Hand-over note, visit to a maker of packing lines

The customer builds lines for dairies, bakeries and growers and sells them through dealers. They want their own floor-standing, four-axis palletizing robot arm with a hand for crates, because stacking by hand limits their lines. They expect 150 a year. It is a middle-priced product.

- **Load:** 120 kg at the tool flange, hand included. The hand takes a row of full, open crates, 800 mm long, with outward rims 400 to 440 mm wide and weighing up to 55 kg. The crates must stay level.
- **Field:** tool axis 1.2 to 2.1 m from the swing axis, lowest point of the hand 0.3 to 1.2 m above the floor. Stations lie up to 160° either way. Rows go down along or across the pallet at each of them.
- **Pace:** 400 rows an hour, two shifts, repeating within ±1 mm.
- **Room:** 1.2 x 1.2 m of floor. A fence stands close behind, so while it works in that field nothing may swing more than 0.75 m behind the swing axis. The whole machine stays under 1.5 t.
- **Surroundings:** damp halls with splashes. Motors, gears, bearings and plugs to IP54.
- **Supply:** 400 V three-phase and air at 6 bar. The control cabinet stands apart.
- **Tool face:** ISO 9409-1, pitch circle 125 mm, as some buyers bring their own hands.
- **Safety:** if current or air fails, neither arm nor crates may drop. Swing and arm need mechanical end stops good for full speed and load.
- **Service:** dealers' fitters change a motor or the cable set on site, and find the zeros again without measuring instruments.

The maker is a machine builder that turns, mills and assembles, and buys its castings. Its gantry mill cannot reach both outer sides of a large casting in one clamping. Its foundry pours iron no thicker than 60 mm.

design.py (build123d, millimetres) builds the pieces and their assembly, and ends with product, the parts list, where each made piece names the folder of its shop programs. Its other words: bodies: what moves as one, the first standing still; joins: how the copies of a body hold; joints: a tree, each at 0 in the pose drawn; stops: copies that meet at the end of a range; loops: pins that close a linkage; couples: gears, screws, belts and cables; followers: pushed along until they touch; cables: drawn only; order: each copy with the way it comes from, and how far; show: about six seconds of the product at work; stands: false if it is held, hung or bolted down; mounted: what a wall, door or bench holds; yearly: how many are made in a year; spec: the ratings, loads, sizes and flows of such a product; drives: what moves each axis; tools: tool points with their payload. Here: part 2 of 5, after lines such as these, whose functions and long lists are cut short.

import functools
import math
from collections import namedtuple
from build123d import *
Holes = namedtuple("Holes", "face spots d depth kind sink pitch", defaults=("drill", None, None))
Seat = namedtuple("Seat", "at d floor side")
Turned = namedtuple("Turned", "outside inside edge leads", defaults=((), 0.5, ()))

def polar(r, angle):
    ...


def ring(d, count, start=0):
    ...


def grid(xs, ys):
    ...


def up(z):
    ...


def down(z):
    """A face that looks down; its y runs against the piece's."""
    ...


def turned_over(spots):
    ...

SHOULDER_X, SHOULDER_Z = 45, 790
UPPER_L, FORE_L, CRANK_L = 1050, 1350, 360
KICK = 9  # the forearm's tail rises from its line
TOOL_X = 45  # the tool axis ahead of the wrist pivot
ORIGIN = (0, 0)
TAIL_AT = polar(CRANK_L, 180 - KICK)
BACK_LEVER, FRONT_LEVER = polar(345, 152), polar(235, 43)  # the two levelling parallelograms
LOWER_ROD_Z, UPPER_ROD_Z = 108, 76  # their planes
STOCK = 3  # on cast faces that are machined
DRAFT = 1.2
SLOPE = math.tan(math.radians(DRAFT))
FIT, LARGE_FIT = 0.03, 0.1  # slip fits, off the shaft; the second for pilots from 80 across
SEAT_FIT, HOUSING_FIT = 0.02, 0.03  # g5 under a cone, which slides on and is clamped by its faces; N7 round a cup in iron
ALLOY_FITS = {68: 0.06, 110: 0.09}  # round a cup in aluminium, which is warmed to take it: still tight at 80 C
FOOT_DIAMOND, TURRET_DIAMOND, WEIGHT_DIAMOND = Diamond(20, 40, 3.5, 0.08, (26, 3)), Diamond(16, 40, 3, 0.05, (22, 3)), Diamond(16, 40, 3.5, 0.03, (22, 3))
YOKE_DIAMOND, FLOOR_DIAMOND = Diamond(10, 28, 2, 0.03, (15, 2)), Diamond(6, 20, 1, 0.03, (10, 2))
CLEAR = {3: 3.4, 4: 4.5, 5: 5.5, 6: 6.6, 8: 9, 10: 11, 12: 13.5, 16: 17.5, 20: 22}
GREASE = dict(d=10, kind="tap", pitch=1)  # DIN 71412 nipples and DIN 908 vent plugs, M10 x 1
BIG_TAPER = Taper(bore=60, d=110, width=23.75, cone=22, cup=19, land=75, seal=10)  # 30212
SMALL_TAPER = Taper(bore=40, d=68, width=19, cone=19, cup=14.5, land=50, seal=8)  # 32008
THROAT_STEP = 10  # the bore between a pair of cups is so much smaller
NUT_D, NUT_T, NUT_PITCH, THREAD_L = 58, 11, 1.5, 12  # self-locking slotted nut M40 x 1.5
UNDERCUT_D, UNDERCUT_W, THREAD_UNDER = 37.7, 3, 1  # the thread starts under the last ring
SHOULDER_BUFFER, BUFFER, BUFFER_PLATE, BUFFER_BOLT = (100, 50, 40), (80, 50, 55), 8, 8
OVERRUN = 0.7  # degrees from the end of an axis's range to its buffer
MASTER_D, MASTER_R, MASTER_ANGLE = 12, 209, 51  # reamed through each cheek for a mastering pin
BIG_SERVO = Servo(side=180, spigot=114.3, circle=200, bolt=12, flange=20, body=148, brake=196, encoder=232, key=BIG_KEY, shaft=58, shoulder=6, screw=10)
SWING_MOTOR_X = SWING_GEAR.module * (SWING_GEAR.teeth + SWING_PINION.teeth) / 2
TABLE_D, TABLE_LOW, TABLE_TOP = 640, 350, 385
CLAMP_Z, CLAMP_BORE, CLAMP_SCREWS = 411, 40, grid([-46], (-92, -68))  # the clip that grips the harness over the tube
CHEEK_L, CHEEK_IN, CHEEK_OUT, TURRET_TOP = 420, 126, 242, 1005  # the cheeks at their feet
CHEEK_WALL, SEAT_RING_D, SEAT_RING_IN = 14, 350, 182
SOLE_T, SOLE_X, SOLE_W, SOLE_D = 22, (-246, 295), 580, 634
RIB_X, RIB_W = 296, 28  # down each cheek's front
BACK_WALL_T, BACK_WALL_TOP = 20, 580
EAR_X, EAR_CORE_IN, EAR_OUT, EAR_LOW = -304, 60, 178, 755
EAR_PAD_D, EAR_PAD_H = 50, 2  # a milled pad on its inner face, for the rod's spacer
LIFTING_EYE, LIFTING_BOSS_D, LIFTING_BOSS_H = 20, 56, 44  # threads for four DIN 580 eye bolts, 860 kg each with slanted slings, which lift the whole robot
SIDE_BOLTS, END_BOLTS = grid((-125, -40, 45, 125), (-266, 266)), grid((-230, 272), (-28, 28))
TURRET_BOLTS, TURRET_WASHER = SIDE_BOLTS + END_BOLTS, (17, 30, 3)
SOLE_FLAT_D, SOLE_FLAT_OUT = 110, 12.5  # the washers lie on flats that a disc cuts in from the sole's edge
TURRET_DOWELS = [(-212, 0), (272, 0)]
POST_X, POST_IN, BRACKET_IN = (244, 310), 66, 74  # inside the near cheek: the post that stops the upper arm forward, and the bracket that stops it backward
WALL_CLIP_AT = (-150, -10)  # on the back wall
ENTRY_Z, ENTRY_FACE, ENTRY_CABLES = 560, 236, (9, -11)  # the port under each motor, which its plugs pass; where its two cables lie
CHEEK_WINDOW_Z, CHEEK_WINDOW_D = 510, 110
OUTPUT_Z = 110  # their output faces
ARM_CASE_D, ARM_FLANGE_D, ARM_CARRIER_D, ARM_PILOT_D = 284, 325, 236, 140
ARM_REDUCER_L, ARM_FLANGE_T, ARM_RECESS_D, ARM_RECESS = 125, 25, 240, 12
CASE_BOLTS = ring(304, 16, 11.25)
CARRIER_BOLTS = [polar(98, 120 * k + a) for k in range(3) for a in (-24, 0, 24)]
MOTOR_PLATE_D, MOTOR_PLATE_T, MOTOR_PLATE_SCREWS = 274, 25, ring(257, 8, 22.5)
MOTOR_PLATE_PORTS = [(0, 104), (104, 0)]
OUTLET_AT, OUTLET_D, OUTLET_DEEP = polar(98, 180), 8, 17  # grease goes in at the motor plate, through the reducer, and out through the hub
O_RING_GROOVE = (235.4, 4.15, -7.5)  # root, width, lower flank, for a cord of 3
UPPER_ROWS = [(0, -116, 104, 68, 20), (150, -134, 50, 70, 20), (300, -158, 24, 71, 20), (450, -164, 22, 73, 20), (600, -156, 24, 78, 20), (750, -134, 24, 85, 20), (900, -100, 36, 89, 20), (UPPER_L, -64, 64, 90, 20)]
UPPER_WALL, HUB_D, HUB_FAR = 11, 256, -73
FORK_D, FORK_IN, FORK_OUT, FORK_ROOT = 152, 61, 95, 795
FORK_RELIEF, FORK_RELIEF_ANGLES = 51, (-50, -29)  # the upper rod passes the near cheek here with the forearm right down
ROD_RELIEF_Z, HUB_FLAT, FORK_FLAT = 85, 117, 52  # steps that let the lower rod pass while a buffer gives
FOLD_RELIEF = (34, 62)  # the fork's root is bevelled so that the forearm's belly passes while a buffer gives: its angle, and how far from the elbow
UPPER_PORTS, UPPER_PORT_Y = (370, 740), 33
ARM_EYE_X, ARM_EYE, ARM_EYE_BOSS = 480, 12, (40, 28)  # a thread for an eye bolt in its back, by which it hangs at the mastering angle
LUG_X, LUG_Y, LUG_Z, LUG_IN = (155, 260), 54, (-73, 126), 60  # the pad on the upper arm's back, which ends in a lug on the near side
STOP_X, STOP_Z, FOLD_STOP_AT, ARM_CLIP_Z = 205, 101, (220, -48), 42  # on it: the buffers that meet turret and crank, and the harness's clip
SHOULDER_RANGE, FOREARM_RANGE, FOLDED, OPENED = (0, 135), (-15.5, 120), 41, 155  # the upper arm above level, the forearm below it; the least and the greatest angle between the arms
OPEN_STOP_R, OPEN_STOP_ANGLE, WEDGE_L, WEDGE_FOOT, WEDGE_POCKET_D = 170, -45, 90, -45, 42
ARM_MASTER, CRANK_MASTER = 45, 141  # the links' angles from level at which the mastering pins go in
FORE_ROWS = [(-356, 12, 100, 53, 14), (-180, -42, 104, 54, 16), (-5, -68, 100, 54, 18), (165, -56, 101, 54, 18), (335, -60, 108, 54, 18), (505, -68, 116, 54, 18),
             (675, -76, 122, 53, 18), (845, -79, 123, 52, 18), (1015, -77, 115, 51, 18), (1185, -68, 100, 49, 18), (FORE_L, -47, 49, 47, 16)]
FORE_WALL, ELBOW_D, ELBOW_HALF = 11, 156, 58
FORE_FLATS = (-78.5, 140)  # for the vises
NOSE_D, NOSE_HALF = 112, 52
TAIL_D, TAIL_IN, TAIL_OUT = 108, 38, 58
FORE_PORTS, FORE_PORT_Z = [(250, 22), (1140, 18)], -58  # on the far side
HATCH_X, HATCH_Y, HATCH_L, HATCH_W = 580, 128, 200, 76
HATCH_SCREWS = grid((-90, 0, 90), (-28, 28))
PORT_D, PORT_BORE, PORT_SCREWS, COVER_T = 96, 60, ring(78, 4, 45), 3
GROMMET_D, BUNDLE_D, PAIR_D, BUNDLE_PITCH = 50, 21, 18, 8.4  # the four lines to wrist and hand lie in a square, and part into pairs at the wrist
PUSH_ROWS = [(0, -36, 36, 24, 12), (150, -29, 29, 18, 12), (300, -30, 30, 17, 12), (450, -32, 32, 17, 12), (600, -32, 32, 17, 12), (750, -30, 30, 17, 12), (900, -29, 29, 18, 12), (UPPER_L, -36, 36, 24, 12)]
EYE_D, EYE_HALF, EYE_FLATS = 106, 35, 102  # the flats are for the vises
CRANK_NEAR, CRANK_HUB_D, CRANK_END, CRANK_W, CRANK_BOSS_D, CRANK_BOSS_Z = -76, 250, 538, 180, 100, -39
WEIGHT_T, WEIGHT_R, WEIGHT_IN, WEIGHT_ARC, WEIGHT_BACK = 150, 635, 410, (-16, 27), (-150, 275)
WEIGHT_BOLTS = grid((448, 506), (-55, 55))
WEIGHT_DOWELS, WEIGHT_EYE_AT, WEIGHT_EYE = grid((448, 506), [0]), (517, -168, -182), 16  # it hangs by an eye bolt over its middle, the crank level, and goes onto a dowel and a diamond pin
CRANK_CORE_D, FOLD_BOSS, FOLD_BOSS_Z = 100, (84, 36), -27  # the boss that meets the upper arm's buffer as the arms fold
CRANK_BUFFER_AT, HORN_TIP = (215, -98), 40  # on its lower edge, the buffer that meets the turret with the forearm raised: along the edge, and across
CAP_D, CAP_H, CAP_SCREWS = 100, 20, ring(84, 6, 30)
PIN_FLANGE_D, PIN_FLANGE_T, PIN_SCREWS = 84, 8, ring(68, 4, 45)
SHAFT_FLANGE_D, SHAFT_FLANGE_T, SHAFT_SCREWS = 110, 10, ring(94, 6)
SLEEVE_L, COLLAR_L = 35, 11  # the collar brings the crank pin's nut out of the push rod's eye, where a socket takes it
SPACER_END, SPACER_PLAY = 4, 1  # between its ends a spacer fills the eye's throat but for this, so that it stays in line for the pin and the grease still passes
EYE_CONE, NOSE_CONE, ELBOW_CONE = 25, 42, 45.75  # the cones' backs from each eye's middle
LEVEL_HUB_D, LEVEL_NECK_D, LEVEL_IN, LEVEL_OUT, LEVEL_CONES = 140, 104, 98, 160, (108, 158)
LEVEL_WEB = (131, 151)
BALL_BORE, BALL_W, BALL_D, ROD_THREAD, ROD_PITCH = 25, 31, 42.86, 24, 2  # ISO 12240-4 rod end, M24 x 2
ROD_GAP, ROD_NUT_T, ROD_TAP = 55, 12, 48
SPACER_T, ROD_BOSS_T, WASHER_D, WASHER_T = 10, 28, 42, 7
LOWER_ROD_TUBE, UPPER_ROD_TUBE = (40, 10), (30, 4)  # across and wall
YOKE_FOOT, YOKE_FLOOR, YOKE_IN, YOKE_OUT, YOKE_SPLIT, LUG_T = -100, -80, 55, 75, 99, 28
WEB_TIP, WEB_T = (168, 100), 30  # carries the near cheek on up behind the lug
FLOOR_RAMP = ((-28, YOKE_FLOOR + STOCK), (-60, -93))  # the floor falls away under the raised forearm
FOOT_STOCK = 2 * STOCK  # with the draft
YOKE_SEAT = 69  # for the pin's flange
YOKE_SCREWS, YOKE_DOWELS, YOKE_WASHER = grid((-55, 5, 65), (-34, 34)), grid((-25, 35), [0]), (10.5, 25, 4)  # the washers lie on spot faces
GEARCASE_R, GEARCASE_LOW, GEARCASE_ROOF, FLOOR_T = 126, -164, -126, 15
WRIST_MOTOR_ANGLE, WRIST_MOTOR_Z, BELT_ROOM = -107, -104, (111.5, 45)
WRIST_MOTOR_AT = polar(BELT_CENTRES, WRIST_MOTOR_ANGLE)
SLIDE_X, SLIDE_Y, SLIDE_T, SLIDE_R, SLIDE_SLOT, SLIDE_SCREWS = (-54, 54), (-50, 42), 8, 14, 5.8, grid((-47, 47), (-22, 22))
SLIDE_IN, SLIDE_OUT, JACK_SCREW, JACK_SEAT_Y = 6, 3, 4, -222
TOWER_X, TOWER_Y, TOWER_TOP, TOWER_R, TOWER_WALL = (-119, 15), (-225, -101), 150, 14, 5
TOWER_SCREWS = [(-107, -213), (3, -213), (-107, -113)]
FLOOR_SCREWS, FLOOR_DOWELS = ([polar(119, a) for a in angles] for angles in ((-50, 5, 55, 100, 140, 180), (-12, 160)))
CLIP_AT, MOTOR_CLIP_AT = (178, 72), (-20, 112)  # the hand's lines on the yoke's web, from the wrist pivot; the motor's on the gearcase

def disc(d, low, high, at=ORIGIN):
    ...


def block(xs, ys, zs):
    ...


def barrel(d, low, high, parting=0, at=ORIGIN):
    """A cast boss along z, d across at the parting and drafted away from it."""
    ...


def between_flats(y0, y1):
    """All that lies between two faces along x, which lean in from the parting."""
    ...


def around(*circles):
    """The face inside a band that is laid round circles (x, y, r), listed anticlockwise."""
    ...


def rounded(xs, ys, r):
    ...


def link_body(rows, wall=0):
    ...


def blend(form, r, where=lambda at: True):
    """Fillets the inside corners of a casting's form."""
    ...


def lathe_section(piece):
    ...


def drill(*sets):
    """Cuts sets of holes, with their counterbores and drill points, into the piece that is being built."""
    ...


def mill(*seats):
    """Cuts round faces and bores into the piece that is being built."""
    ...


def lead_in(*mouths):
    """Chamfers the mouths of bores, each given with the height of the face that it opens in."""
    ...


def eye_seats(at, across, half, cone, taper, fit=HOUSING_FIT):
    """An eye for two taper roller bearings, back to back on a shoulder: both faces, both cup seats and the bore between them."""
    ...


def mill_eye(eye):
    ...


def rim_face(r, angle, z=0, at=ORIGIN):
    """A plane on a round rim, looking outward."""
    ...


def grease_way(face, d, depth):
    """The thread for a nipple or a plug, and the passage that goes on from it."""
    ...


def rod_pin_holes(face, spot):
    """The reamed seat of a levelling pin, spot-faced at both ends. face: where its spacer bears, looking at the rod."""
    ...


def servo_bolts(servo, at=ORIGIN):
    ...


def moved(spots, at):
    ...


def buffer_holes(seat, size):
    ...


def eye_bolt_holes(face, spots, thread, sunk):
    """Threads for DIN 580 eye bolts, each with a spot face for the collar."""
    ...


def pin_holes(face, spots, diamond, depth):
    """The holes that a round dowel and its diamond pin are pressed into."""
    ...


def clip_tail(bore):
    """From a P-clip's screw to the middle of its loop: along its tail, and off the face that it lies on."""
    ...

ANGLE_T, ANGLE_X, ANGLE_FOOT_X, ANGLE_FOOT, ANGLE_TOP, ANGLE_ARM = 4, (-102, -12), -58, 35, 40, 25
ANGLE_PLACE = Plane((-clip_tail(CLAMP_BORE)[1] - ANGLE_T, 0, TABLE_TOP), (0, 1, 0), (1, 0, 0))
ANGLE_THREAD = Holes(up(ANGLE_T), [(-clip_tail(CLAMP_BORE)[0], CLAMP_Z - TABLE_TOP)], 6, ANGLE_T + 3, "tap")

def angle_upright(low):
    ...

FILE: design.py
def make_harness_angle():
    with BuildPart() as angle:
        with BuildSketch(Plane.YZ.offset(ANGLE_X[0])) as section:
            Polygon((0, ANGLE_T), (0, -ANGLE_FOOT), (ANGLE_T, -ANGLE_FOOT), (ANGLE_T, 0), (3 * ANGLE_T, 0), (3 * ANGLE_T, ANGLE_T), align=None)
            fillet(section.vertices().sort_by_distance((0, ANGLE_T, 0))[0], 2 * ANGLE_T)
            fillet(section.vertices().sort_by_distance((ANGLE_T, 0, 0))[0], ANGLE_T)
        extrude(amount=ANGLE_FOOT_X - ANGLE_X[0], dir=(1, 0, 0))
        extrude(angle_upright(3 * ANGLE_T), ANGLE_T, dir=(0, 0, 1))
        with Locations(*((y, 0, x - ANGLE_PLACE.origin.X) for x, y in CLAMP_SCREWS)):
            Cylinder(CLEAR[6] / 2, 4 * ANGLE_T, rotation=(90, 0, 0), mode=Mode.SUBTRACT)
        drill(ANGLE_THREAD)
    return angle.part


# Turret

def cheek_face(side, out):
    """A plane square to the shoulder's axis, out from the middle; side 1 is the near one. Its y is up."""
    return Plane((SHOULDER_X, -side * out, SHOULDER_Z), (side, 0, 0), (0, -side, 0))


CASE_SEAT_Z = OUTPUT_Z + ARM_REDUCER_L - ARM_FLANGE_T
CHEEK_SEATS = dict(flange=Seat(ORIGIN, ARM_FLANGE_D + 2, CASE_SEAT_Z, 1), case=Seat(ORIGIN, ARM_CASE_D, SEAT_RING_IN - 2, 1))
CHEEK_X = (SHOULDER_X - CHEEK_L / 2, SHOULDER_X + CHEEK_L / 2)
LIFTING_EYES = grid((SHOULDER_X - 165, SHOULDER_X + 165), (-174, 174))
LIFTING_HOLES = eye_bolt_holes(up(TURRET_TOP), LIFTING_EYES, LIFTING_EYE, 2)
ROD_SEAT = BALL_W / 2 + SPACER_T  # from a rod's plane to the face that its pin stands on
ENTRY_AT = (0, ENTRY_Z - SHOULDER_Z)
ENTRY_SEATS = dict(face=Seat(ENTRY_AT, PORT_D + 6, ENTRY_FACE, 1), bore=Seat(ENTRY_AT, PORT_BORE, ENTRY_FACE - CHEEK_WALL - 2, 1))
EAR_SEAT = Seat(BACK_LEVER, EAR_PAD_D + 6, LOWER_ROD_Z + ROD_SEAT, -1)
BACK_STOP = Rot(0, 0, SHOULDER_RANGE[1] + OVERRUN) * Pos(STOP_X, LUG_Y + SHOULDER_BUFFER[2])  # where the arm's buffer lands, from the shoulder
POST_TOP = SHOULDER_Z - SHOULDER_BUFFER[2] - round(LUG_X[1] * math.radians(OVERRUN))
POST_SEAT = Plane((SHOULDER_X + STOP_X, -STOP_Z, POST_TOP))
# The crank's lower edge runs from its hub to the corner of its end; the direction that it looks in, and the seat of its buffer
CRANK_CORNER = (CRANK_END - 40, CRANK_W / 2 - 40, 40)
CRANK_EDGE = math.degrees(math.atan2(CRANK_CORNER[1], CRANK_CORNER[0]) + math.acos((CRANK_HUB_D / 2 - CRANK_CORNER[2]) / math.hypot(*CRANK_CORNER[:2])))
CRANK_DRAW = (CRANK_BUFFER_AT[1] + OUTPUT_Z + STOCK) * SLOPE
RAISED_SEAT = Plane(Rot(0, 0, CRANK_EDGE - 90) * Plane((CRANK_BUFFER_AT[0], CRANK_HUB_D / 2 - CRANK_DRAW, CRANK_BUFFER_AT[1]), (1, 0, 0), (0, 1, SLOPE)).location)
ANVIL = Plane(cheek_face(1, 0).location * Rot(0, 0, 180 - KICK - FOREARM_RANGE[0] + OVERRUN) * RAISED_SEAT.offset(BUFFER[2]).location)  # where that buffer lands
# Where the disc's middle goes along each edge of the sole
SOLE_FLATS = [*([(x, side * (SOLE_W / 2 + SOLE_FLAT_OUT)) for x in (SIDE_BOLTS[0][0], SIDE_BOLTS[-1][0])] for side in (1, -1)),
              *([(x + math.copysign(SOLE_FLAT_OUT, x), y) for y in (-12, 12)] for x in SOLE_X)]
# Between the threads, under the reducer's flange: sunk holes for the screws that hold it on the gantry
CLAMP_SPOTS = ring(306, len(CASE_BOLTS))
CLAMP_HOLES = [Holes(cheek_face(side, CHEEK_OUT), CLAMP_SPOTS, d, CHEEK_OUT - floor) for side in (1, -1) for d, floor in ((19, CASE_SEAT_Z - 8), (6.6, SEAT_RING_IN - 2))]
EAR_HOLES = rod_pin_holes(cheek_face(-1, -LOWER_ROD_Z - ROD_SEAT), (-BACK_LEVER[0], BACK_LEVER[1]))
TURRET_DOWEL_HOLES = Holes(down(TABLE_TOP), TURRET_DOWELS, 16, SOLE_T + STOCK + 2, "ream")  # with the sole, the datum of both reducers' seats
TURRET_HOLES = [
    Holes(up(TABLE_TOP + SOLE_T), TURRET_BOLTS, CLEAR[16], SOLE_T + 3),
    LIFTING_HOLES._replace(depth=LIFTING_BOSS_H + 6),
    buffer_holes(POST_SEAT, SHOULDER_BUFFER),
    Holes(up(BACK_WALL_TOP), [WALL_CLIP_AT], 6, 12, "tap"),
    *(Holes(cheek_face(side, CASE_SEAT_Z), CASE_BOLTS, 12, CASE_SEAT_Z - SEAT_RING_IN + 4, "tap") for side in (1, -1)),
    *(Holes(cheek_face(side, ENTRY_FACE), moved(PORT_SCREWS, ENTRY_AT), 5, CHEEK_WALL + 3, "tap") for side in (1, -1)),
    *(Holes(cheek_face(side, CHEEK_OUT - 10), [polar(MASTER_R, MASTER_ANGLE)], MASTER_D, CHEEK_OUT - CHEEK_IN - 18, "ream") for side in (1, -1)),
    *EAR_HOLES,
]


def ear_column():
    """The ear for the lower levelling rod, with all that lies under it."""
    with BuildPart() as column:
        extrude(Pos(0, 0, TABLE_TOP - STOCK) * rounded((EAR_X, CHEEK_X[0] + 50), (-EAR_OUT, -EAR_CORE_IN), 14), TURRET_TOP - TABLE_TOP + STOCK - 6, taper=DRAFT)
        fillet(column.edges().group_by(Axis.Z)[-1], 4)
    return column.part


def post_column():
    """The head of the post, which reaches back under its buffer, with all that lies under it."""
    reach = (POST_TOP - TABLE_TOP + STOCK) * SLOPE
    with BuildPart() as column:
        extrude(Pos(0, 0, TABLE_TOP - STOCK) * rounded((POST_SEAT.origin.X - SHOULDER_BUFFER[0] / 2 - reach - 2, POST_X[1]), (-CHEEK_IN - 28, -POST_IN), 12), POST_TOP - TABLE_TOP + STOCK, taper=DRAFT)
    return column.part


def turret_form():
    low = TABLE_TOP - STOCK
    with BuildPart() as form:
        for side in (1, -1):
            extrude(Pos(0, 0, low) * rounded(CHEEK_X, sorted((side * CHEEK_IN, side * CHEEK_OUT)), 26), TURRET_TOP - low, taper=DRAFT)
        fillet(form.edges().group_by(Axis.Z)[-1], 10)
        for side in (1, -1):
            extrude(Pos(0, 0, low) * rounded((CHEEK_X[1] - 45, RIB_X), sorted((side * (CHEEK_IN + 1), side * (CHEEK_IN + RIB_W + 17))), 16), TURRET_TOP - 14 - low, taper=DRAFT)
        with BuildSketch(up(low)) as sole:
            add(rounded(SOLE_X, (-SOLE_W / 2, SOLE_W / 2), 10))
            Circle(SOLE_D / 2, mode=Mode.INTERSECT)
            fillet([v for v in sole.vertices()], 20)
        extrude(amount=SOLE_T + 2 * STOCK, taper=DRAFT)
        extrude(Pos(0, 0, low) * rounded((CHEEK_X[0] + 2, CHEEK_X[0] + 8 + BACK_WALL_T), (-CHEEK_IN - 30, CHEEK_IN + 30), 8), BACK_WALL_TOP - low, taper=DRAFT)
        with BuildPart() as anvil:
            x, y, z = ANVIL.origin
            extrude(Pos(x, y, low) * rounded((-BUFFER[0] / 2 - 7, BUFFER[0] / 2 + 7), (-BUFFER[1] / 2 - 7, BUFFER[1] / 2 + 20), 10), z + 10 - low, taper=DRAFT)
            split(bisect_by=ANVIL)
        with BuildPart() as ear:
            with BuildSketch(Plane.XZ.offset(EAR_SEAT.floor + EAR_PAD_H)):
                Polygon((EAR_X - 5, EAR_LOW + 40), (EAR_X + 50, EAR_LOW), (CHEEK_X[0] + 22, EAR_LOW - 8), (CHEEK_X[0] + 22, TURRET_TOP + 5), (EAR_X - 5, TURRET_TOP + 5), align=None)
            extrude(amount=CHEEK_OUT)
            add(ear_column(), mode=Mode.INTERSECT)
        blend(form, 4, lambda at: at.X > CHEEK_X[1] - 20 and at.Z > BACK_WALL_TOP)
        with BuildPart() as post:
            with BuildSketch(Plane.XZ):
                Polygon((POST_X[0], low), (POST_X[1] + 5, low), (POST_X[1] + 5, POST_TOP), (POST_X[0] - 60, POST_TOP), (POST_X[0] - 60, POST_TOP - 14), (POST_X[0] + 6, POST_TOP - 90), align=None)
            extrude(amount=CHEEK_OUT)
            add(post_column(), mode=Mode.INTERSECT)
        with BuildSketch(cheek_face(1, BRACKET_IN)) as bracket:
            (x, y, _), (u, v, _) = ((BACK_STOP * Pos(way * (SHOULDER_BUFFER[0] / 2 + 3), 0)).position for way in (-1, 1))
            Polygon((x, y), (u, v), (u - 36, v), (u - 36, y - 20), (x, y - 60), align=None)
            fillet(bracket.vertices(), 4)
        extrude(amount=EAR_SEAT.floor + 16 - BRACKET_IN)
        add(cheek_face(1, 0).location * disc(EAR_PAD_D, EAR_SEAT.floor - STOCK, EAR_SEAT.floor + EAR_PAD_H, BACK_LEVER))
    return form.part


def turret_cores():
    """A core in each cheek, printed through the sole, the reducer's bore and the cable window; and one for the sole's window."""
    cores = []
    for side in (1, -1):
        across = sorted((-side * (CHEEK_IN + CHEEK_WALL), -side * (CHEEK_OUT - CHEEK_WALL)))
        with BuildPart() as core:
            extrude(Pos(0, 0, TABLE_TOP - STOCK) * rounded((CHEEK_X[0] + CHEEK_WALL, CHEEK_X[1] - CHEEK_WALL), across, 20), TURRET_TOP - CHEEK_WALL - TABLE_TOP + STOCK, taper=DRAFT)
            extrude(core.faces().sort_by(Axis.Z)[0], 40)
            for x, y in LIFTING_EYES:
                reach = sorted((x - math.copysign(LIFTING_BOSS_D / 2, x), x + math.copysign(LIFTING_BOSS_D, x)))
                extrude(Pos(0, y, TURRET_TOP - LIFTING_BOSS_H) * rounded(reach, (-LIFTING_BOSS_D, LIFTING_BOSS_D), 5), LIFTING_BOSS_H, mode=Mode.SUBTRACT)
            with Locations(cheek_face(side, 0).location):
                add(disc(SEAT_RING_D, SEAT_RING_IN, CHEEK_OUT), mode=Mode.SUBTRACT)
                add(disc(ARM_FLANGE_D - 3, CHEEK_IN - 20, SEAT_RING_IN - 15))
                add(disc(ARM_CASE_D - 2 * STOCK, CHEEK_IN, CHEEK_OUT))
                add(disc(ARM_FLANGE_D - 2 * STOCK, CASE_SEAT_Z + STOCK, CHEEK_OUT + 25))
                add(disc(CHEEK_WINDOW_D, CHEEK_IN - 20, SEAT_RING_IN - 15, (0, CHEEK_WINDOW_Z - SHOULDER_Z)))
        cores.append(core.part)
    with BuildPart() as window:
        extrude(Pos(0, 0, TABLE_TOP - 30) * rounded((-118, SWING_MOTOR_X + 97), (-CHEEK_IN + 8, CHEEK_IN - 8), 15), SOLE_T + 50)
    return [*cores, window.part]


def make_turret():
    with BuildPart() as turret:
        add(turret_form())
        add(turret_cores(), mode=Mode.SUBTRACT)
        split(bisect_by=up(TABLE_TOP))
        for side in (1, -1):
            with Locations(cheek_face(side, 0).location):
                mill(*CHEEK_SEATS.values(), *ENTRY_SEATS.values())
                lead_in((CHEEK_SEATS["case"], CASE_SEAT_Z))
        with Locations(cheek_face(1, 0).location):
            mill(EAR_SEAT)
        for ends in SOLE_FLATS:
            extrude(Pos(0, 0, TABLE_TOP + SOLE_T) * around(*((*end, SOLE_FLAT_D / 2) for end in ends)), 10, dir=(0, 0, 1), mode=Mode.SUBTRACT)
        drill(TURRET_DOWEL_HOLES, *TURRET_HOLES, *CLAMP_HOLES)
    return turret.part


MOTOR_PLATE = Turned([(ARM_RECESS_D - LARGE_FIT, -10, 0), (MOTOR_PLATE_D, 0, MOTOR_PLATE_T)], [(70, -10, MOTOR_PLATE_T - 5), (BIG_SERVO.spigot, MOTOR_PLATE_T - 5, MOTOR_PLATE_T)], 1)
MOTOR_PLATE_HOLES = [Holes(up(MOTOR_PLATE_T), MOTOR_PLATE_SCREWS, CLEAR[8], MOTOR_PLATE_T + 0.5, sink=(14, 8)),
                     Holes(up(MOTOR_PLATE_T), servo_bolts(BIG_SERVO), 12, 23, "tap"), Holes(up(MOTOR_PLATE_T), MOTOR_PLATE_PORTS, depth=MOTOR_PLATE_T + 13, **GREASE)]


def make_motor_plate():
    root, width, flank = O_RING_GROOVE
    with BuildPart() as plate:
        revolve(lathe_section(MOTOR_PLATE))
        with BuildSketch(up(flank)):
            Circle(ARM_RECESS_D / 2 + 1)
            Circle(root / 2, mode=Mode.SUBTRACT)
        extrude(amount=width, mode=Mode.SUBTRACT)
        drill(*MOTOR_PLATE_HOLES)
    return plate.part


# Upper arm

def back_face(x, y):
    """A plane on a link's back, looking along +y."""
    return Plane((x, y, 0), (1, 0, 0), (0, 1, 0))


ELBOW_AT = (UPPER_L, 0)
HUB_CORE_D, HUB_ROOM, HUB_WALL = 70, (-54, 68), 20  # the hub's wall is about as thick as the far end that it feeds
UPPER_SEATS = dict(hub=Seat(ORIGIN, HUB_D + 6, OUTPUT_Z, 1), pilot=Seat(ORIGIN, ARM_PILOT_D, OUTPUT_Z - 6, 1), near=Seat(ELBOW_AT, FORK_D + 6, FORK_OUT, 1),
                   back=Seat(ORIGIN, HUB_D + 6, HUB_FAR, -1), far=Seat(ELBOW_AT, FORK_D + 6, -FORK_OUT, -1),
                   lug=Seat((sum(LUG_X) / 2, LUG_Y / 2), 130, LUG_Z[1], 1), near_bore=Seat(ELBOW_AT, BIG_TAPER.land, 0, 1), far_bore=Seat(ELBOW_AT, BIG_TAPER.land, 0, -1))
LUG_FACE = back_face(STOP_X, LUG_Y)
BACK_SEAT, FOLD_SEAT = (Plane((x, LUG_Y, z), (1, 0, 0), (0, 1, 0)) for x, z in ((STOP_X, STOP_Z), FOLD_STOP_AT))
OPEN_STOP = Rot(0, 0, OPEN_STOP_ANGLE) * Pos(OPEN_STOP_R, BUFFER[2] / 2)  # the middle of the wedge's face, where the buffer lands
ARM_BACK_FACES = [*((x, PORT_D + 6) for x in UPPER_PORTS), (ARM_EYE_X, ARM_EYE_BOSS[0] + 6)]
HUB_OUTLET = rim_face(HUB_D / 2 - (OUTPUT_Z - OUTLET_DEEP - 6) * SLOPE, 180, OUTPUT_Z - OUTLET_DEEP)
UPPER_HOLES = [
    Holes(up(OUTPUT_Z), CARRIER_BOLTS, 16, OUTPUT_Z - HUB_ROOM[1] + 5, "tap"),
    Holes(up(OUTPUT_Z), [OUTLET_AT], OUTLET_D, OUTLET_DEEP + 4), *grease_way(HUB_OUTLET, OUTLET_D - 2, HUB_D / 2 + OUTLET_AT[0]),
    Holes(up(LUG_Z[1]), [polar(MASTER_R, MASTER_ANGLE - ARM_MASTER)], MASTER_D, 22, "ream"),
    Holes(down(-FORK_OUT), moved(SHAFT_SCREWS, ELBOW_AT), 8, 18, "tap"),
    *(Holes(back_face(x, UPPER_PORT_Y), PORT_SCREWS, 5, 10, "tap") for x in UPPER_PORTS),
    buffer_holes(BACK_SEAT, SHOULDER_BUFFER), buffer_holes(FOLD_SEAT, BUFFER),
    Holes(back_face(ARM_EYE_X, UPPER_PORT_Y), [ORIGIN], ARM_EYE, ARM_EYE_BOSS[1] + 4, "tap"),
    Holes(LUG_FACE, [(0, clip_tail(BUNDLE_D)[0] - ARM_CLIP_Z)], 6, 12, "tap"),
]
# Vents through both sides and drains in the front; the screws that hold it on the gantry go through them
UPPER_VENTS = [(150, -18), (300, -128), (450, -134), (945, -25)]
UPPER_VENT_HOLES = [Holes(face, [spot], 6.6, depth) for (x, y), half, depth in zip(UPPER_VENTS, (70, 71, 73, 90), (16, 16, 16, 32)) for face, spot in ((up(half), (x, y)), (down(-half), (x, -y)))]
UPPER_DRAINS = [(UPPER_PORTS[0], -163), (UPPER_PORTS[1] - 25, -141)]  # each under its port; the second keeps off the bevel at the fork's root
UPPER_VENT_HOLES += [Holes(Plane((x, y, 0), (1, 0, 0), (0, -1, 0)), [ORIGIN], 6.6, 22) for x, y in UPPER_DRAINS]


def upper_arm_form():
    with BuildPart() as form:
        add(link_body(UPPER_ROWS))
        add(barrel(HUB_D, HUB_FAR - STOCK, OUTPUT_Z + STOCK))
        add(barrel(FORK_D, -FORK_OUT - STOCK, FORK_OUT + STOCK, at=ELBOW_AT))
        for x in UPPER_PORTS:
            with Locations(back_face(x, UPPER_PORT_Y).location):
                add(disc(PORT_D, -20, STOCK))
        add(back_face(ARM_EYE_X, UPPER_PORT_Y).location * disc(ARM_EYE_BOSS[0], -20, STOCK))
        blend(form, 5, lambda at: at.X < HUB_D / 2 + 1)
        blend(form, 5, lambda at: at.X > FORK_ROOT)
        for z in (LUG_Z[0], LUG_Z[1] + STOCK):
            extrude(rounded((LUG_X[0] - 3, LUG_X[1] + 3), (22, LUG_Y + STOCK + 2), 8), z, dir=(0, 0, 1), taper=DRAFT)
        extrude(Pos(0, 0, LUG_IN) * rounded((LUG_X[0] - 2, LUG_X[1] + 2), (-1, 40), 8), LUG_Z[1] + STOCK - LUG_IN, taper=DRAFT)
        with BuildPart() as wedge:
            half, high = BUFFER[0] / 2 + 2, WEDGE_FOOT - CRANK_BUFFER_AT[1] + BUFFER[1] / 2
            with BuildSketch(Plane(OPEN_STOP * Pos(0, (CRANK_BUFFER_AT[1] - WEDGE_FOOT) * SLOPE, WEDGE_FOOT))) as plan:
                Polygon((3 - half, 0), (half, 0), (half, WEDGE_L), (25 - half, WEDGE_L), align=None)
                fillet(plan.vertices(), 4)
            extrude(amount=-high, taper=DRAFT)
            split(bisect_by=Plane(OPEN_STOP * Pos(0, WEDGE_L, HUB_FAR) * Rot(38, 0, 0)))
        with BuildPart(mode=Mode.SUBTRACT) as pocket:  # keeps the wedge's walls even
            add(OPEN_STOP * barrel(WEDGE_POCKET_D, WEDGE_FOOT - high, 2 - UPPER_ROWS[1][3], WEDGE_FOOT - high, (6, WEDGE_L / 2)))
            fillet(pocket.edges().group_by(Axis.Z)[-1], 6)
        for x, y in ((0, HUB_FLAT), (UPPER_L, FORK_FLAT)):
            extrude(Pos(x, y + 1, ROD_RELIEF_Z) * rounded((-110, 110), (0, 60), 5), 40, taper=-DRAFT, mode=Mode.SUBTRACT)
    return form.part


def fold_relief(grown=0):
    angle, reach = FOLD_RELIEF
    return Pos(*ELBOW_AT) * Rot(0, 0, angle) * block((-420, -200), (0, reach + grown), (-FORK_IN - grown, FORK_IN + grown))


def upper_arm_cores():
    with BuildPart() as room:
        add(link_body(UPPER_ROWS, UPPER_WALL))
        add(block((60, FORK_ROOT - 14), (-200, 200), (-200, 200)), mode=Mode.INTERSECT)
        add([fold_relief(14), back_face(ARM_EYE_X, UPPER_PORT_Y).location * disc(ARM_EYE_BOSS[0], -ARM_EYE_BOSS[1], 0)], mode=Mode.SUBTRACT)
        add(disc(HUB_D - 2 * UPPER_WALL - 6, HUB_FAR, HUB_ROOM[0]), mode=Mode.SUBTRACT)
        add(disc(HUB_D - 2 * HUB_WALL, *HUB_ROOM))
        add(disc(HUB_CORE_D, HUB_FAR - 40, OUTPUT_Z + 40))
        for x in UPPER_PORTS:
            with Locations(back_face(x, UPPER_PORT_Y).location):
                add(disc(PORT_BORE, -45, 45))
    with BuildPart() as slot:
        with BuildSketch(Plane.XZ):
            add(rounded((FORK_ROOT, UPPER_L + 130), (-FORK_IN, FORK_IN), 25))
        extrude(amount=150, both=True)
        add(fold_relief())
        add(disc(BIG_TAPER.land - 2 * STOCK, -FORK_OUT - 30, FORK_OUT + 30, ELBOW_AT))
        with Locations(*(Pos(*ELBOW_AT) * Rot(0, 0, angle) for angle in FORK_RELIEF_ANGLES)):
            add(block((FORK_RELIEF, 85), (-66, 66), (FORK_IN - 1, FORK_OUT + 10)))
    return [room.part, slot.part]

def make_upper_arm():
    with BuildPart() as arm:
        add(upper_arm_form())
        add(upper_arm_cores(), mode=Mode.SUBTRACT)
        mill(*UPPER_SEATS.values())
        lead_in((UPPER_SEATS["pilot"], OUTPUT_Z), (UPPER_SEATS["near_bore"], FORK_OUT), (UPPER_SEATS["far_bore"], -FORK_OUT))
        for x, d in ARM_BACK_FACES:
            with Locations(back_face(x, UPPER_PORT_Y).location):
                mill(Seat(ORIGIN, d, 0, 1))
        add(block((LUG_X[0] - 5, LUG_X[1] + 5), (LUG_Y, LUG_Y + 10), (LUG_Z[0] - 1, LUG_Z[1] + STOCK)), mode=Mode.SUBTRACT)
        drill(*UPPER_HOLES, *UPPER_VENT_HOLES)
    return arm.part


# Crank, counterweight and push rod

CRANK_PIN_AT = (CRANK_L, 0)
# Each reducer's own bearings carry its link; nothing ties the two hubs together
CARRIER_TURN = 120  # the crank's carrier goes on so far round, which brings the grease's outlet clear of the horn
CRANK_OUTLET = rim_face(CRANK_HUB_D / 2 - (STOCK + OUTLET_DEEP - 6) * SLOPE, 180 + CARRIER_TURN, OUTLET_DEEP - OUTPUT_Z)
FOLD_STOP = Rot(0, 0, KICK + OVERRUN - FOLDED) * Pos(FOLD_STOP_AT[0], LUG_Y + BUFFER[2], CRANK_NEAR)
HORN = Rot(0, 0, KICK - OVERRUN - OPENED) * OPEN_STOP * Pos(0, -BUFFER[2])  # the middle of its face
OPEN_SEAT = Plane(HORN * Plane((0, 0, CRANK_BUFFER_AT[1]), (1, 0, 0), (0, 1, SLOPE)).location)
CRANK_SEATS = dict(pilot=Seat(ORIGIN, ARM_PILOT_D, 6 - OUTPUT_Z, -1), pin=Seat(CRANK_PIN_AT, SMALL_TAPER.land, 0, -1))
CRANK_HOLES = [Holes(down(-OUTPUT_Z), CARRIER_BOLTS, 16, OUTPUT_Z + CRANK_NEAR + 5, "tap"), Holes(down(-OUTPUT_Z), moved(PIN_SCREWS, CRANK_PIN_AT), 6, 14, "tap"),
               Holes(up(CRANK_NEAR + 1), WEIGHT_BOLTS, CLEAR[20], OUTPUT_Z + CRANK_NEAR + 3, sink=(36, 9)),
               Holes(down(-OUTPUT_Z), WEIGHT_DOWELS, 16, OUTPUT_Z + CRANK_NEAR + 2, "ream"), buffer_holes(RAISED_SEAT, BUFFER), buffer_holes(OPEN_SEAT, BUFFER),
               Holes(down(-OUTPUT_Z), [polar(-OUTLET_AT[0], 180 - CARRIER_TURN)], OUTLET_D, OUTLET_DEEP + 4), *grease_way(CRANK_OUTLET, OUTLET_D - 2, CRANK_HUB_D / 2 + OUTLET_AT[0]),
               Holes(down(-OUTPUT_Z), turned_over([polar(MASTER_R, 180 - MASTER_ANGLE - CRANK_MASTER)]), MASTER_D, 22, "ream")]


def crank_form():
    low = -OUTPUT_Z - STOCK
    with BuildPart() as form:
        with BuildSketch(up(low)) as outline:
            x, y, r = CRANK_CORNER
            add(around((0, 0, CRANK_HUB_D / 2), (x, -y, r), (x, y, r)))
            with Locations((x / 2, -CRANK_W)):
                Rectangle(x, CRANK_W, mode=Mode.SUBTRACT)  # the wedge passes this edge as the arms fold
            Circle(CRANK_HUB_D / 2)
            with Locations(HORN * Pos(0, CRANK_DRAW)):
                tip = BUFFER[0] / 2
                Polygon((-OPEN_STOP_R, 0), (-OPEN_STOP_R + 40, -85), (tip - 10, -HORN_TIP), (tip, 0), align=None)
            fillet([v for v in outline.vertices() if v.X < -1 or -1 > v.Y and 1 < v.X < CRANK_HUB_D / 2], 5)
        extrude(amount=CRANK_NEAR - low, taper=DRAFT)
        add(barrel(CRANK_BOSS_D, CRANK_NEAR, CRANK_BOSS_Z, low, CRANK_PIN_AT))
        extrude(FOLD_STOP * rounded((-FOLD_BOSS[0] / 2, FOLD_BOSS[0] / 2), (0, FOLD_BOSS[1]), 8), FOLD_BOSS_Z - CRANK_NEAR, taper=DRAFT)
        fillet([e for e in form.edges().filter_by_position(Axis.Z, CRANK_NEAR - 0.1, CRANK_NEAR + 0.1) if e.bounding_box().size.Z < 0.1], 4)
    return form.part


def crank_cores():
    return [disc(CRANK_CORE_D, -OUTPUT_Z - 30, CRANK_NEAR + 25), disc(SMALL_TAPER.land - 2 * STOCK, -OUTPUT_Z - 30, CRANK_BOSS_Z + 25, CRANK_PIN_AT)]


def make_crank():
    with BuildPart() as crank:
        add(crank_form())
        add(crank_cores(), mode=Mode.SUBTRACT)
        split(bisect_by=up(-OUTPUT_Z))
        mill(*CRANK_SEATS.values())
        lead_in((CRANK_SEATS["pilot"], -OUTPUT_Z), (CRANK_SEATS["pin"], -OUTPUT_Z))
        drill(*CRANK_HOLES)
    return crank.part


WEIGHT_EYE_FACE = Plane(WEIGHT_EYE_AT, (1, 0, 0), (0, -1, 0))
WEIGHT_PIN_HOLES = pin_holes(up(-OUTPUT_Z), WEIGHT_DOWELS, WEIGHT_DIAMOND, 22)
WEIGHT_HOLES = [Holes(up(-OUTPUT_Z), WEIGHT_BOLTS, 20, 40, "tap"), *WEIGHT_PIN_HOLES, eye_bolt_holes(WEIGHT_EYE_FACE, [ORIGIN], WEIGHT_EYE, 12)]


def weight_form():
    # One solid block of cast steel, as the foundry pours iron no thicker than 60
    parting, corners = -OUTPUT_Z - 30, [polar(WEIGHT_R, angle) for angle in WEIGHT_ARC]
    with BuildPart() as form:
        with BuildSketch(up(parting)) as outline:
            with BuildLine():
                Polyline(corners[1], (WEIGHT_IN, WEIGHT_BACK[1]), (WEIGHT_IN, WEIGHT_BACK[0]), corners[0])
                ThreePointArc(corners[0], (WEIGHT_R, 0), corners[1])
            make_face()
            fillet(outline.vertices(), 50)
        extrude(outline.sketch, 30 + STOCK, dir=(0, 0, 1), taper=3)
        extrude(outline.sketch, WEIGHT_T - 30, dir=(0, 0, -1), taper=3)
        fillet(form.edges().group_by(Axis.Z)[0], 30)
        fillet(form.edges().group_by(Axis.Z)[-1], 24)
    return form.part


def make_counterweight():
    with BuildPart() as weight:
        add(weight_form())
        split(bisect_by=up(-OUTPUT_Z), keep=Keep.BOTTOM)
        drill(*WEIGHT_HOLES)
    return weight.part


PUSH_EYES = [eye_seats(at, EYE_D, EYE_HALF, EYE_CONE, SMALL_TAPER) for at in (ORIGIN, ELBOW_AT)]
PUSH_NIPPLES = [rim_face(EYE_D / 2, 180), rim_face(EYE_D / 2, 0, at=ELBOW_AT)]  # each eye is greased between its bearings
PUSH_HOLES = [Holes(up(EYE_HALF), CAP_SCREWS, 6, 14, "tap"), *(holes for face in PUSH_NIPPLES for holes in grease_way(face, 4, 26))]


def push_rod_form():
    with BuildPart() as form:
        add(link_body(PUSH_ROWS))
        with Locations(ORIGIN, ELBOW_AT):
            add(barrel(EYE_D, -EYE_HALF - STOCK, EYE_HALF + STOCK))
        add(between_flats(-EYE_FLATS / 2, EYE_FLATS / 2), mode=Mode.INTERSECT)
        blend(form, 4)
    return form.part


def eye_core(eye):
    return disc(eye["cored"], -eye["half"] - 18, eye["half"] + 18, eye["cups"][0].at)


def make_push_rod():
    with BuildPart() as rod:
        add(push_rod_form())
        for eye in PUSH_EYES:
            add(eye_core(eye), mode=Mode.SUBTRACT)
            mill_eye(eye)
        drill(*PUSH_HOLES)
    return rod.part


# Pivot pins: each has a flange, a land for the first seal, the journal, and a thread
# The nut clamps cones, spacers and sleeve into one solid stack. Each pair of bearings is set by its own spacer, ground to suit the pair in its eye, for a preload of 0.03

def journal_and_thread(start, end):
    return [(SMALL_TAPER.bore - SEAT_FIT, start, end - THREAD_UNDER), (SMALL_TAPER.bore, end - THREAD_UNDER, end + THREAD_L)]


def pivot_pin(land, journal):
    return Turned([(PIN_FLANGE_D, -PIN_FLANGE_T, 0), (SMALL_TAPER.land - FIT, 0, land), *journal_and_thread(land, land + journal)], (), 1, [land])


def cone_spacer(taper, cone):
    length = 2 * (cone - taper.cone + CONE_FRONT)
    steps = [(taper.bore + 6, 0, SPACER_END), (taper.d - THROAT_STEP - SPACER_PLAY, SPACER_END, length - SPACER_END), (taper.bore + 6, length - SPACER_END, length)]
    return Turned(steps, [(taper.bore + 0.2, 0, length)], 0.3)


CONE_FRONT = 0.3  # a cone's small face stands so far inside its nominal width
CRANK_PIN = pivot_pin(OUTPUT_Z - EYE_CONE, 2 * EYE_CONE + COLLAR_L)
TAIL_PIN = pivot_pin(TAIL_OUT - EYE_CONE, 2 * EYE_CONE + SLEEVE_L)
WRIST_PIN = pivot_pin(YOKE_SEAT - NOSE_CONE, 2 * NOSE_CONE + SLEEVE_L)
PIN_HOLES = [Holes(down(-PIN_FLANGE_T), PIN_SCREWS, CLEAR[6], PIN_FLANGE_T + 0.5)]
PIN_SLEEVE = Turned([(SMALL_TAPER.land - FIT, 0, SLEEVE_L)], [(SMALL_TAPER.bore + SEAT_FIT, 0, SLEEVE_L)], leads=[0, SLEEVE_L])
NUT_COLLAR = Turned([(SMALL_TAPER.land, 0, COLLAR_L)], [(SMALL_TAPER.bore + 0.2, 0, COLLAR_L)])
PIVOT_SPACER, NOSE_SPACER, ELBOW_SPACER = cone_spacer(SMALL_TAPER, EYE_CONE), cone_spacer(SMALL_TAPER, NOSE_CONE), cone_spacer(BIG_TAPER, ELBOW_CONE)
PIVOT_CAP = Turned([(CAP_D, 0, CAP_H)], [(NUT_D + 6, 0, CAP_H - 5), (0, CAP_H - 5, CAP_H)], 1)
CAP_HOLES = [Holes(up(CAP_H), CAP_SCREWS, CLEAR[6], CAP_H + 1, sink=(11, 7))]
ELBOW_SHAFT = Turned([(SHAFT_FLANGE_D, -SHAFT_FLANGE_T, 0), (BIG_TAPER.land - FIT, 0, FORK_OUT - ELBOW_CONE), (BIG_TAPER.bore - SEAT_FIT, FORK_OUT - ELBOW_CONE, 2 * FORK_OUT - 10),
                      *journal_and_thread(2 * FORK_OUT - 10, FORK_OUT + LEVEL_CONES[1])], (), 1, [FORK_OUT - ELBOW_CONE])
SHAFT_HOLES = [Holes(down(-SHAFT_FLANGE_T), SHAFT_SCREWS, CLEAR[8], SHAFT_FLANGE_T + 0.5)]
ELBOW_SLEEVE = Turned([(BIG_TAPER.land - FIT, ELBOW_CONE, FORK_OUT), (SMALL_TAPER.land - FIT, FORK_OUT, LEVEL_CONES[0])],
                      [(BIG_TAPER.bore + SEAT_FIT, ELBOW_CONE, FORK_OUT - 8), (SMALL_TAPER.bore + 0.5, FORK_OUT - 8, LEVEL_CONES[0])], leads=[ELBOW_CONE, LEVEL_CONES[0]])


def flanged(piece, holes):
    with BuildPart() as pin:
        revolve(lathe_section(piece))
        drill(*holes)
    return pin.part


def undercut_pin(piece, holes):
    """A pin whose thread, its last step, runs out in a groove."""
    d, start, _ = piece.outside[-1]
    with BuildPart() as pin:
        revolve(lathe_section(piece))
        with BuildSketch(up(start)):
            Circle(d)
            Circle(UNDERCUT_D / 2, mode=Mode.SUBTRACT)
        extrude(amount=-UNDERCUT_W, mode=Mode.SUBTRACT)
        drill(*holes)
    return pin.part


def spacer(piece):
    with BuildPart() as part:
        revolve(lathe_section(piece))
    return part.part


def make_crank_pin():
    return undercut_pin(CRANK_PIN, PIN_HOLES)


def make_tail_pin():
    return undercut_pin(TAIL_PIN, PIN_HOLES)


def make_wrist_pin():
    return undercut_pin(WRIST_PIN, PIN_HOLES)


def make_elbow_shaft():
    return undercut_pin(ELBOW_SHAFT, SHAFT_HOLES)


def make_pivot_spacer():
    return spacer(PIVOT_SPACER)


def make_nose_spacer():
    return spacer(NOSE_SPACER)


def make_elbow_spacer():
    return spacer(ELBOW_SPACER)


def make_nut_collar():
    return spacer(NUT_COLLAR)


def make_pivot_cap():
    return flanged(PIVOT_CAP, CAP_HOLES)


def make_pin_sleeve():
    with BuildPart() as sleeve:
        revolve(lathe_section(PIN_SLEEVE))
    return sleeve.part


def make_elbow_sleeve():
    with BuildPart() as sleeve:
        revolve(lathe_section(ELBOW_SLEEVE))
    return sleeve.part


# Forearm

WRIST_AT = (FORE_L, 0)
FORE_EYES = [eye_seats(ORIGIN, ELBOW_D, ELBOW_HALF, ELBOW_CONE, BIG_TAPER, ALLOY_FITS[BIG_TAPER.d]), eye_seats(WRIST_AT, NOSE_D, NOSE_HALF, NOSE_CONE, SMALL_TAPER, ALLOY_FITS[SMALL_TAPER.d])]
FORE_NIPPLES = [rim_face(ELBOW_D / 2, -90), rim_face(NOSE_D / 2, 0, at=WRIST_AT)]
TAIL_FACES = [Seat(TAIL_AT, TAIL_D + 6, side * TAIL_OUT, side) for side in (1, -1)]
TAIL_BORES = [Seat(TAIL_AT, SMALL_TAPER.land, 0, side) for side in (1, -1)]
FORE_PORT_FACES = [Seat(at, PORT_D + 6, FORE_PORT_Z, -1) for at in FORE_PORTS]
HATCH_FACE = back_face(HATCH_X, HATCH_Y)
FORE_HOLES = [
    Holes(up(TAIL_OUT), moved(PIN_SCREWS, TAIL_AT), 6, TAIL_OUT - TAIL_IN + 3, "tap"),
    Holes(down(-TAIL_OUT), turned_over(moved(CAP_SCREWS, TAIL_AT)), 6, TAIL_OUT - TAIL_IN + 3, "tap"),
    Holes(down(FORE_PORT_Z), turned_over([spot for at in FORE_PORTS for spot in moved(PORT_SCREWS, at)]), 5, 24, "tap"),
    Holes(HATCH_FACE, HATCH_SCREWS, 5, 11, "tap"),
    *(holes for face in FORE_NIPPLES for holes in grease_way(face, 4, 30)),
]


def forearm_form():
    with BuildPart() as form:
        add(link_body(FORE_ROWS))
        add(barrel(ELBOW_D, -ELBOW_HALF - STOCK, ELBOW_HALF + STOCK))
        add(barrel(NOSE_D, -NOSE_HALF - STOCK, NOSE_HALF + STOCK, at=WRIST_AT))
        add(barrel(TAIL_D, -TAIL_OUT - STOCK, TAIL_OUT + STOCK, at=TAIL_AT))
        for at in FORE_PORTS:
            add(barrel(PORT_D + 3, FORE_PORT_Z - STOCK, -30, at=at))
        with BuildSketch(Plane.YZ.offset(HATCH_X)):
            Polygon((HATCH_Y - 32, -HATCH_W / 2), (HATCH_Y + STOCK, -HATCH_W / 2), (HATCH_Y + STOCK + 1, 0), (HATCH_Y + STOCK, HATCH_W / 2), (HATCH_Y - 32, HATCH_W / 2), align=None)
        extrude(amount=HATCH_L / 2, both=True)
        add(between_flats(*FORE_FLATS), mode=Mode.INTERSECT)
        blend(form, 4)
    return form.part


def forearm_cores():
    with BuildPart() as room:
        add(link_body(FORE_ROWS, FORE_WALL))
        add(block((0, FORE_L - 52), (-200, 200), (-200, 200)), mode=Mode.INTERSECT)
        add(block((-10, ELBOW_D / 2 - 4), (-200, 200), (-200, 200)), mode=Mode.SUBTRACT)
        for at in FORE_PORTS:
            add(disc(PORT_BORE, FORE_PORT_Z - 40, 0, at))
        with BuildSketch(HATCH_FACE.offset(-50)):
            RectangleRounded(HATCH_L - 40, HATCH_W - 36, 12)
        extrude(amount=95)
    with BuildPart() as slot:
        with BuildSketch() as outline:
            Polygon((-76, -90), (-76, 88), (-285, 88), (-300, 135), (-430, 135), (-430, -90), align=None)
            fillet(outline.vertices(), 10)
        extrude(amount=TAIL_IN, both=True)
        add(disc(SMALL_TAPER.land - 2 * STOCK, -TAIL_OUT - 30, TAIL_OUT + 30, TAIL_AT))
    return [room.part, slot.part, *(eye_core(eye) for eye in FORE_EYES)]


def make_forearm():
    with BuildPart() as arm:
        add(forearm_form())
        add(forearm_cores(), mode=Mode.SUBTRACT)
        for eye in FORE_EYES:
            mill_eye(eye)
        mill(*TAIL_FACES, *TAIL_BORES, *FORE_PORT_FACES)
        lead_in(*((bore, bore.side * TAIL_OUT) for bore in TAIL_BORES))
        with BuildSketch(HATCH_FACE):
            Rectangle(HATCH_L + 10, HATCH_W + 10)
        extrude(amount=10, mode=Mode.SUBTRACT)
        drill(*FORE_HOLES)
    return arm.part


def make_hatch_cover():
    with BuildPart() as cover:
        with BuildSketch():
            RectangleRounded(HATCH_L, HATCH_W, 6)
            with Locations(*HATCH_SCREWS):
                Circle(CLEAR[5] / 2, mode=Mode.SUBTRACT)
        extrude(amount=COVER_T)
    return cover.part


def make_port_cover():
    with BuildPart() as cover:
        with BuildSketch():
            Circle(PORT_D / 2)
            Circle(GROMMET_D / 2, mode=Mode.SUBTRACT)
            with Locations(*PORT_SCREWS):
                Circle(CLEAR[5] / 2, mode=Mode.SUBTRACT)
        extrude(amount=COVER_T)
    return cover.part


# Levelling linkage

LEVEL_MIDDLE = sum(LEVEL_CONES) / 2
LEVEL_EYE = dict(faces=[Seat(ORIGIN, LEVEL_HUB_D + 6, LEVEL_OUT, 1), Seat(ORIGIN, LEVEL_NECK_D + 6, LEVEL_IN, -1)],
                 cups=[Seat(ORIGIN, SMALL_TAPER.d - HOUSING_FIT, cone - side * SMALL_TAPER.width, side) for cone, side in zip(LEVEL_CONES[::-1], (1, -1))],
                 throat=Seat(ORIGIN, SMALL_TAPER.d - THROAT_STEP, LEVEL_CONES[0] + SMALL_TAPER.width - 1, 1), cored=SMALL_TAPER.d - THROAT_STEP - 2 * STOCK)
LEVEL_NIPPLE = rim_face(LEVEL_HUB_D / 2 + 7, -90, sum(LEVEL_WEB) / 2).rotated((-10, 0, 0))  # leans to come out between the cups
LEVEL_HOLES = [Holes(up(LEVEL_OUT), CAP_SCREWS, 6, 14, "tap"),
               *rod_pin_holes(down(LOWER_ROD_Z + ROD_SEAT), *turned_over([BACK_LEVER])), *rod_pin_holes(down(UPPER_ROD_Z + ROD_SEAT), *turned_over([FRONT_LEVER]))]
LEVEL_GREASE = grease_way(LEVEL_NIPPLE, 5, 50)


def level_form():
    back, front = LEVEL_WEB
    with BuildPart() as form:
        extrude(Pos(0, 0, back) * around((0, 0, LEVEL_HUB_D / 2 + 6), (*FRONT_LEVER, 40), (*BACK_LEVER, 46)), front - back, taper=DRAFT)
        fillet(form.edges().group_by(Axis.Z)[-1], 4)
        extrude(Pos(0, 0, front) * around((-110, 92, 12), (68, 92, 12), (108, 162, 12), (-232, 168, 12)), -7, taper=25, mode=Mode.SUBTRACT)  # a sunk panel inside the rim
        add(barrel(LEVEL_HUB_D, back, LEVEL_OUT + STOCK, back))
        add(barrel(LEVEL_NECK_D, LEVEL_IN - STOCK, back, back))
        add(barrel(70, back, LOWER_ROD_Z + ROD_SEAT + ROD_BOSS_T + STOCK, back, BACK_LEVER))
        add(barrel(66, UPPER_ROD_Z + ROD_SEAT - STOCK, back, back, FRONT_LEVER))
        blend(form, 4)
    return form.part


def level_core():
    return disc(LEVEL_EYE["cored"], LEVEL_IN - 30, LEVEL_OUT + 30)


def make_levelling_plate():
    with BuildPart() as plate:
        add(level_form())
        add(level_core(), mode=Mode.SUBTRACT)
        mill_eye(LEVEL_EYE)
        drill(*LEVEL_HOLES, *LEVEL_GREASE)
    return plate.part


ROD_PIN_GRIP = ROD_BOSS_T + SPACER_T + BALL_W
ROD_SPACER = Turned([(44, 0, 4), (32, 4, SPACER_T)], [(BALL_BORE + 0.2, 0, SPACER_T)])
# Each levelling pin is a bolt: its nut clamps ball, spacer and boss with about 40 kN, so that the spacer's face takes the moment and the rod turns on the ball's liner
LUG_THREAD, LUG_PITCH, LUG_WASHER, LUG_NUT_T, LUG_FLATS, LUG_HEAD = 20, 1.5, (21, 44, 4), 10, 30, (34, 6)
LUG_PIN = Turned([(LUG_HEAD[0], -LUG_HEAD[1], 0), (BALL_BORE - FIT, 0, ROD_PIN_GRIP - 2), (LUG_THREAD, ROD_PIN_GRIP - 2, ROD_PIN_GRIP + LUG_WASHER[2] + LUG_NUT_T + 3)], (), 1)


def lug_hexagon():
    return Wire.make_polygon(ring(2 * LUG_FLATS / math.sqrt(3), 6))


def make_lug_pin():
    with BuildPart() as pin:
        revolve(lathe_section(LUG_PIN))
        extrude(Face(Wire.make_circle(LUG_FLATS), [lug_hexagon()]), LUG_HEAD[1], dir=(0, 0, -1), mode=Mode.SUBTRACT)
    return pin.part


def make_rod_spacer():
    with BuildPart() as spacer:
        revolve(lathe_section(ROD_SPACER))
    return spacer.part


def rod_threads(length):
    return [Holes(face, [ORIGIN], ROD_THREAD, ROD_TAP, "tap", pitch=ROD_PITCH) for face in (down(ROD_GAP), up(length - ROD_GAP))]


def levelling_rod(d, wall, length):
    """A tube along z, tapped for a rod end at each end; length is between their eyes."""
    with BuildPart() as rod:
        with BuildSketch(up(ROD_GAP)):
            Circle(d / 2)
            Circle(d / 2 - wall, mode=Mode.SUBTRACT)
        extrude(amount=length - 2 * ROD_GAP)
        drill(*rod_threads(length))
    return rod.part


def make_lower_rod():
    return levelling_rod(*LOWER_ROD_TUBE, UPPER_L)


def make_upper_rod():
    return levelling_rod(*UPPER_ROD_TUBE, FORE_L)


# Wrist

YOKE_BASE = Plane((TOOL_X, YOKE_FOOT, 0), (1, 0, 0), (0, -1, 0))
YOKE_SEATS = dict(flange=Seat(ORIGIN, PIN_FLANGE_D + 6, YOKE_SEAT, 1), near_bore=Seat(ORIGIN, SMALL_TAPER.land, 0, 1), far_bore=Seat(ORIGIN, SMALL_TAPER.land, 0, -1))
YOKE_HOLES = [
    Holes(back_face(TOOL_X, YOKE_FLOOR + STOCK), YOKE_SCREWS, CLEAR[10], 26, sink=(YOKE_WASHER[1] + 2, STOCK)),
    Holes(YOKE_BASE, YOKE_DOWELS, 10, 25, "ream"),
    Holes(up(YOKE_SEAT), PIN_SCREWS, 6, YOKE_SEAT - YOKE_IN + 3, "tap"),
    Holes(down(-YOKE_OUT), CAP_SCREWS, 6, YOKE_OUT - YOKE_IN + 3, "tap"),
    Holes(down(YOKE_SPLIT - WEB_T), turned_over([(CLIP_AT[0] - clip_tail(PAIR_D)[0], CLIP_AT[1])]), 6, 11, "tap"),
    *rod_pin_holes(down(UPPER_ROD_Z + ROD_SEAT), *turned_over([FRONT_LEVER])),
]


def yoke_form():
    # The aluminium castings come from the foundry solution-treated and aged, T6
    foot = YOKE_FOOT - FOOT_STOCK
    with BuildPart() as form:
        extrude(Pos(0, 0, YOKE_SPLIT) * around((0, 0, 57), (-50, foot + 8, 8), (128, foot + 8, 8), (128, YOKE_FLOOR, 8)), -YOKE_SPLIT - YOKE_OUT - STOCK, taper=DRAFT)
        extrude(Pos(0, 0, YOKE_SPLIT) * around((0, 0, 55), (124, YOKE_FLOOR, 8), (*WEB_TIP, 10)), -WEB_T, taper=DRAFT)
        with BuildPart() as lug:
            left = TOOL_X + TOWER_X[1] + 4
            extrude(Pos(0, 0, YOKE_SPLIT) * around((left + 8, foot + 8, 8), (116, foot + 8, 8), (*FRONT_LEVER, 36), (left + 8, 135, 8)), LUG_T, taper=DRAFT)
            fillet(lug.edges().group_by(Axis.Z)[-1], 4)
        with BuildSketch(back_face(left, foot + 10)) as root:  # a blend along the lug's root
            add(rounded((-5, 5), (-YOKE_SPLIT - 5, 1 - YOKE_SPLIT), 0.2))
            with Locations((-4.9, -YOKE_SPLIT - 5)):
                Circle(5, mode=Mode.SUBTRACT)
        extrude(amount=165)
        add(barrel(62, YOKE_SPLIT, UPPER_ROD_Z + ROD_SEAT + ROD_BOSS_T + STOCK, YOKE_SPLIT, FRONT_LEVER))
    return form.part


def yoke_core():
    with BuildPart() as core:
        with BuildSketch(Plane.YZ):
            add(rounded((YOKE_FLOOR + STOCK, 100), (-YOKE_IN, YOKE_IN), 6))
        extrude(amount=170, both=True)
        with BuildSketch():
            (x, y), (u, v) = FLOOR_RAMP
            Polygon((x, y), (x, y + 10), (-170, y + 10), (-170, v), (u, v), align=None)
        extrude(amount=YOKE_IN - 5, both=True)
        add(disc(SMALL_TAPER.land - 2 * STOCK, -YOKE_OUT - 30, YOKE_SPLIT))
        add(disc(PIN_FLANGE_D, YOKE_SEAT + STOCK, YOKE_SPLIT + 25))
    return core.part


def make_wrist_yoke():
    with BuildPart() as yoke:
        add(yoke_form())
        add(yoke_core(), mode=Mode.SUBTRACT)
        split(bisect_by=YOKE_BASE, keep=Keep.BOTTOM)
        split(bisect_by=up(-YOKE_OUT))
        mill(*YOKE_SEATS.values())
        lead_in((YOKE_SEATS["near_bore"], YOKE_SEAT), (YOKE_SEATS["far_bore"], -YOKE_OUT))
        drill(*YOKE_HOLES)
    return yoke.part


POCKET_Z = WRIST_MOTOR_Z - SLIDE_T
JACK_FACE = Plane((WRIST_MOTOR_AT[0], JACK_SEAT_Y, WRIST_MOTOR_Z - SLIDE_T / 2), (1, 0, 0), (0, -1, 0))
JACK_HOLE = Holes(JACK_FACE.offset(5), [ORIGIN], CLEAR[JACK_SCREW], 24, sink=(9, 5))
GEARCASE_MOTOR_SEAT = Seat(WRIST_MOTOR_AT, 70, GEARCASE_ROOF - 1, 1)  # the pulley passes it
GEARCASE_DECK_HOLES = [
    Holes(up(YOKE_FOOT), YOKE_SCREWS, 10, 30, "tap"),
    *pin_holes(up(YOKE_FOOT), YOKE_DOWELS, YOKE_DIAMOND, 15),
    Holes(up(POCKET_Z), moved(SLIDE_SCREWS, WRIST_MOTOR_AT), 5, 16, "tap"),
    Holes(up(YOKE_FOOT), [(MOTOR_CLIP_AT[0], MOTOR_CLIP_AT[1] - clip_tail(PAIR_D)[0])], 6, 12, "tap"),
]
GEARCASE_RIM_HOLES = [
    Holes(down(GEARCASE_LOW), turned_over(TOWER_SCREWS), CLEAR[6], YOKE_FOOT - GEARCASE_LOW + 1),
    Holes(down(GEARCASE_LOW), turned_over(FLOOR_SCREWS), 6, 16, "tap"),
    *pin_holes(down(GEARCASE_LOW), turned_over(FLOOR_DOWELS), FLOOR_DIAMOND, 11),
]
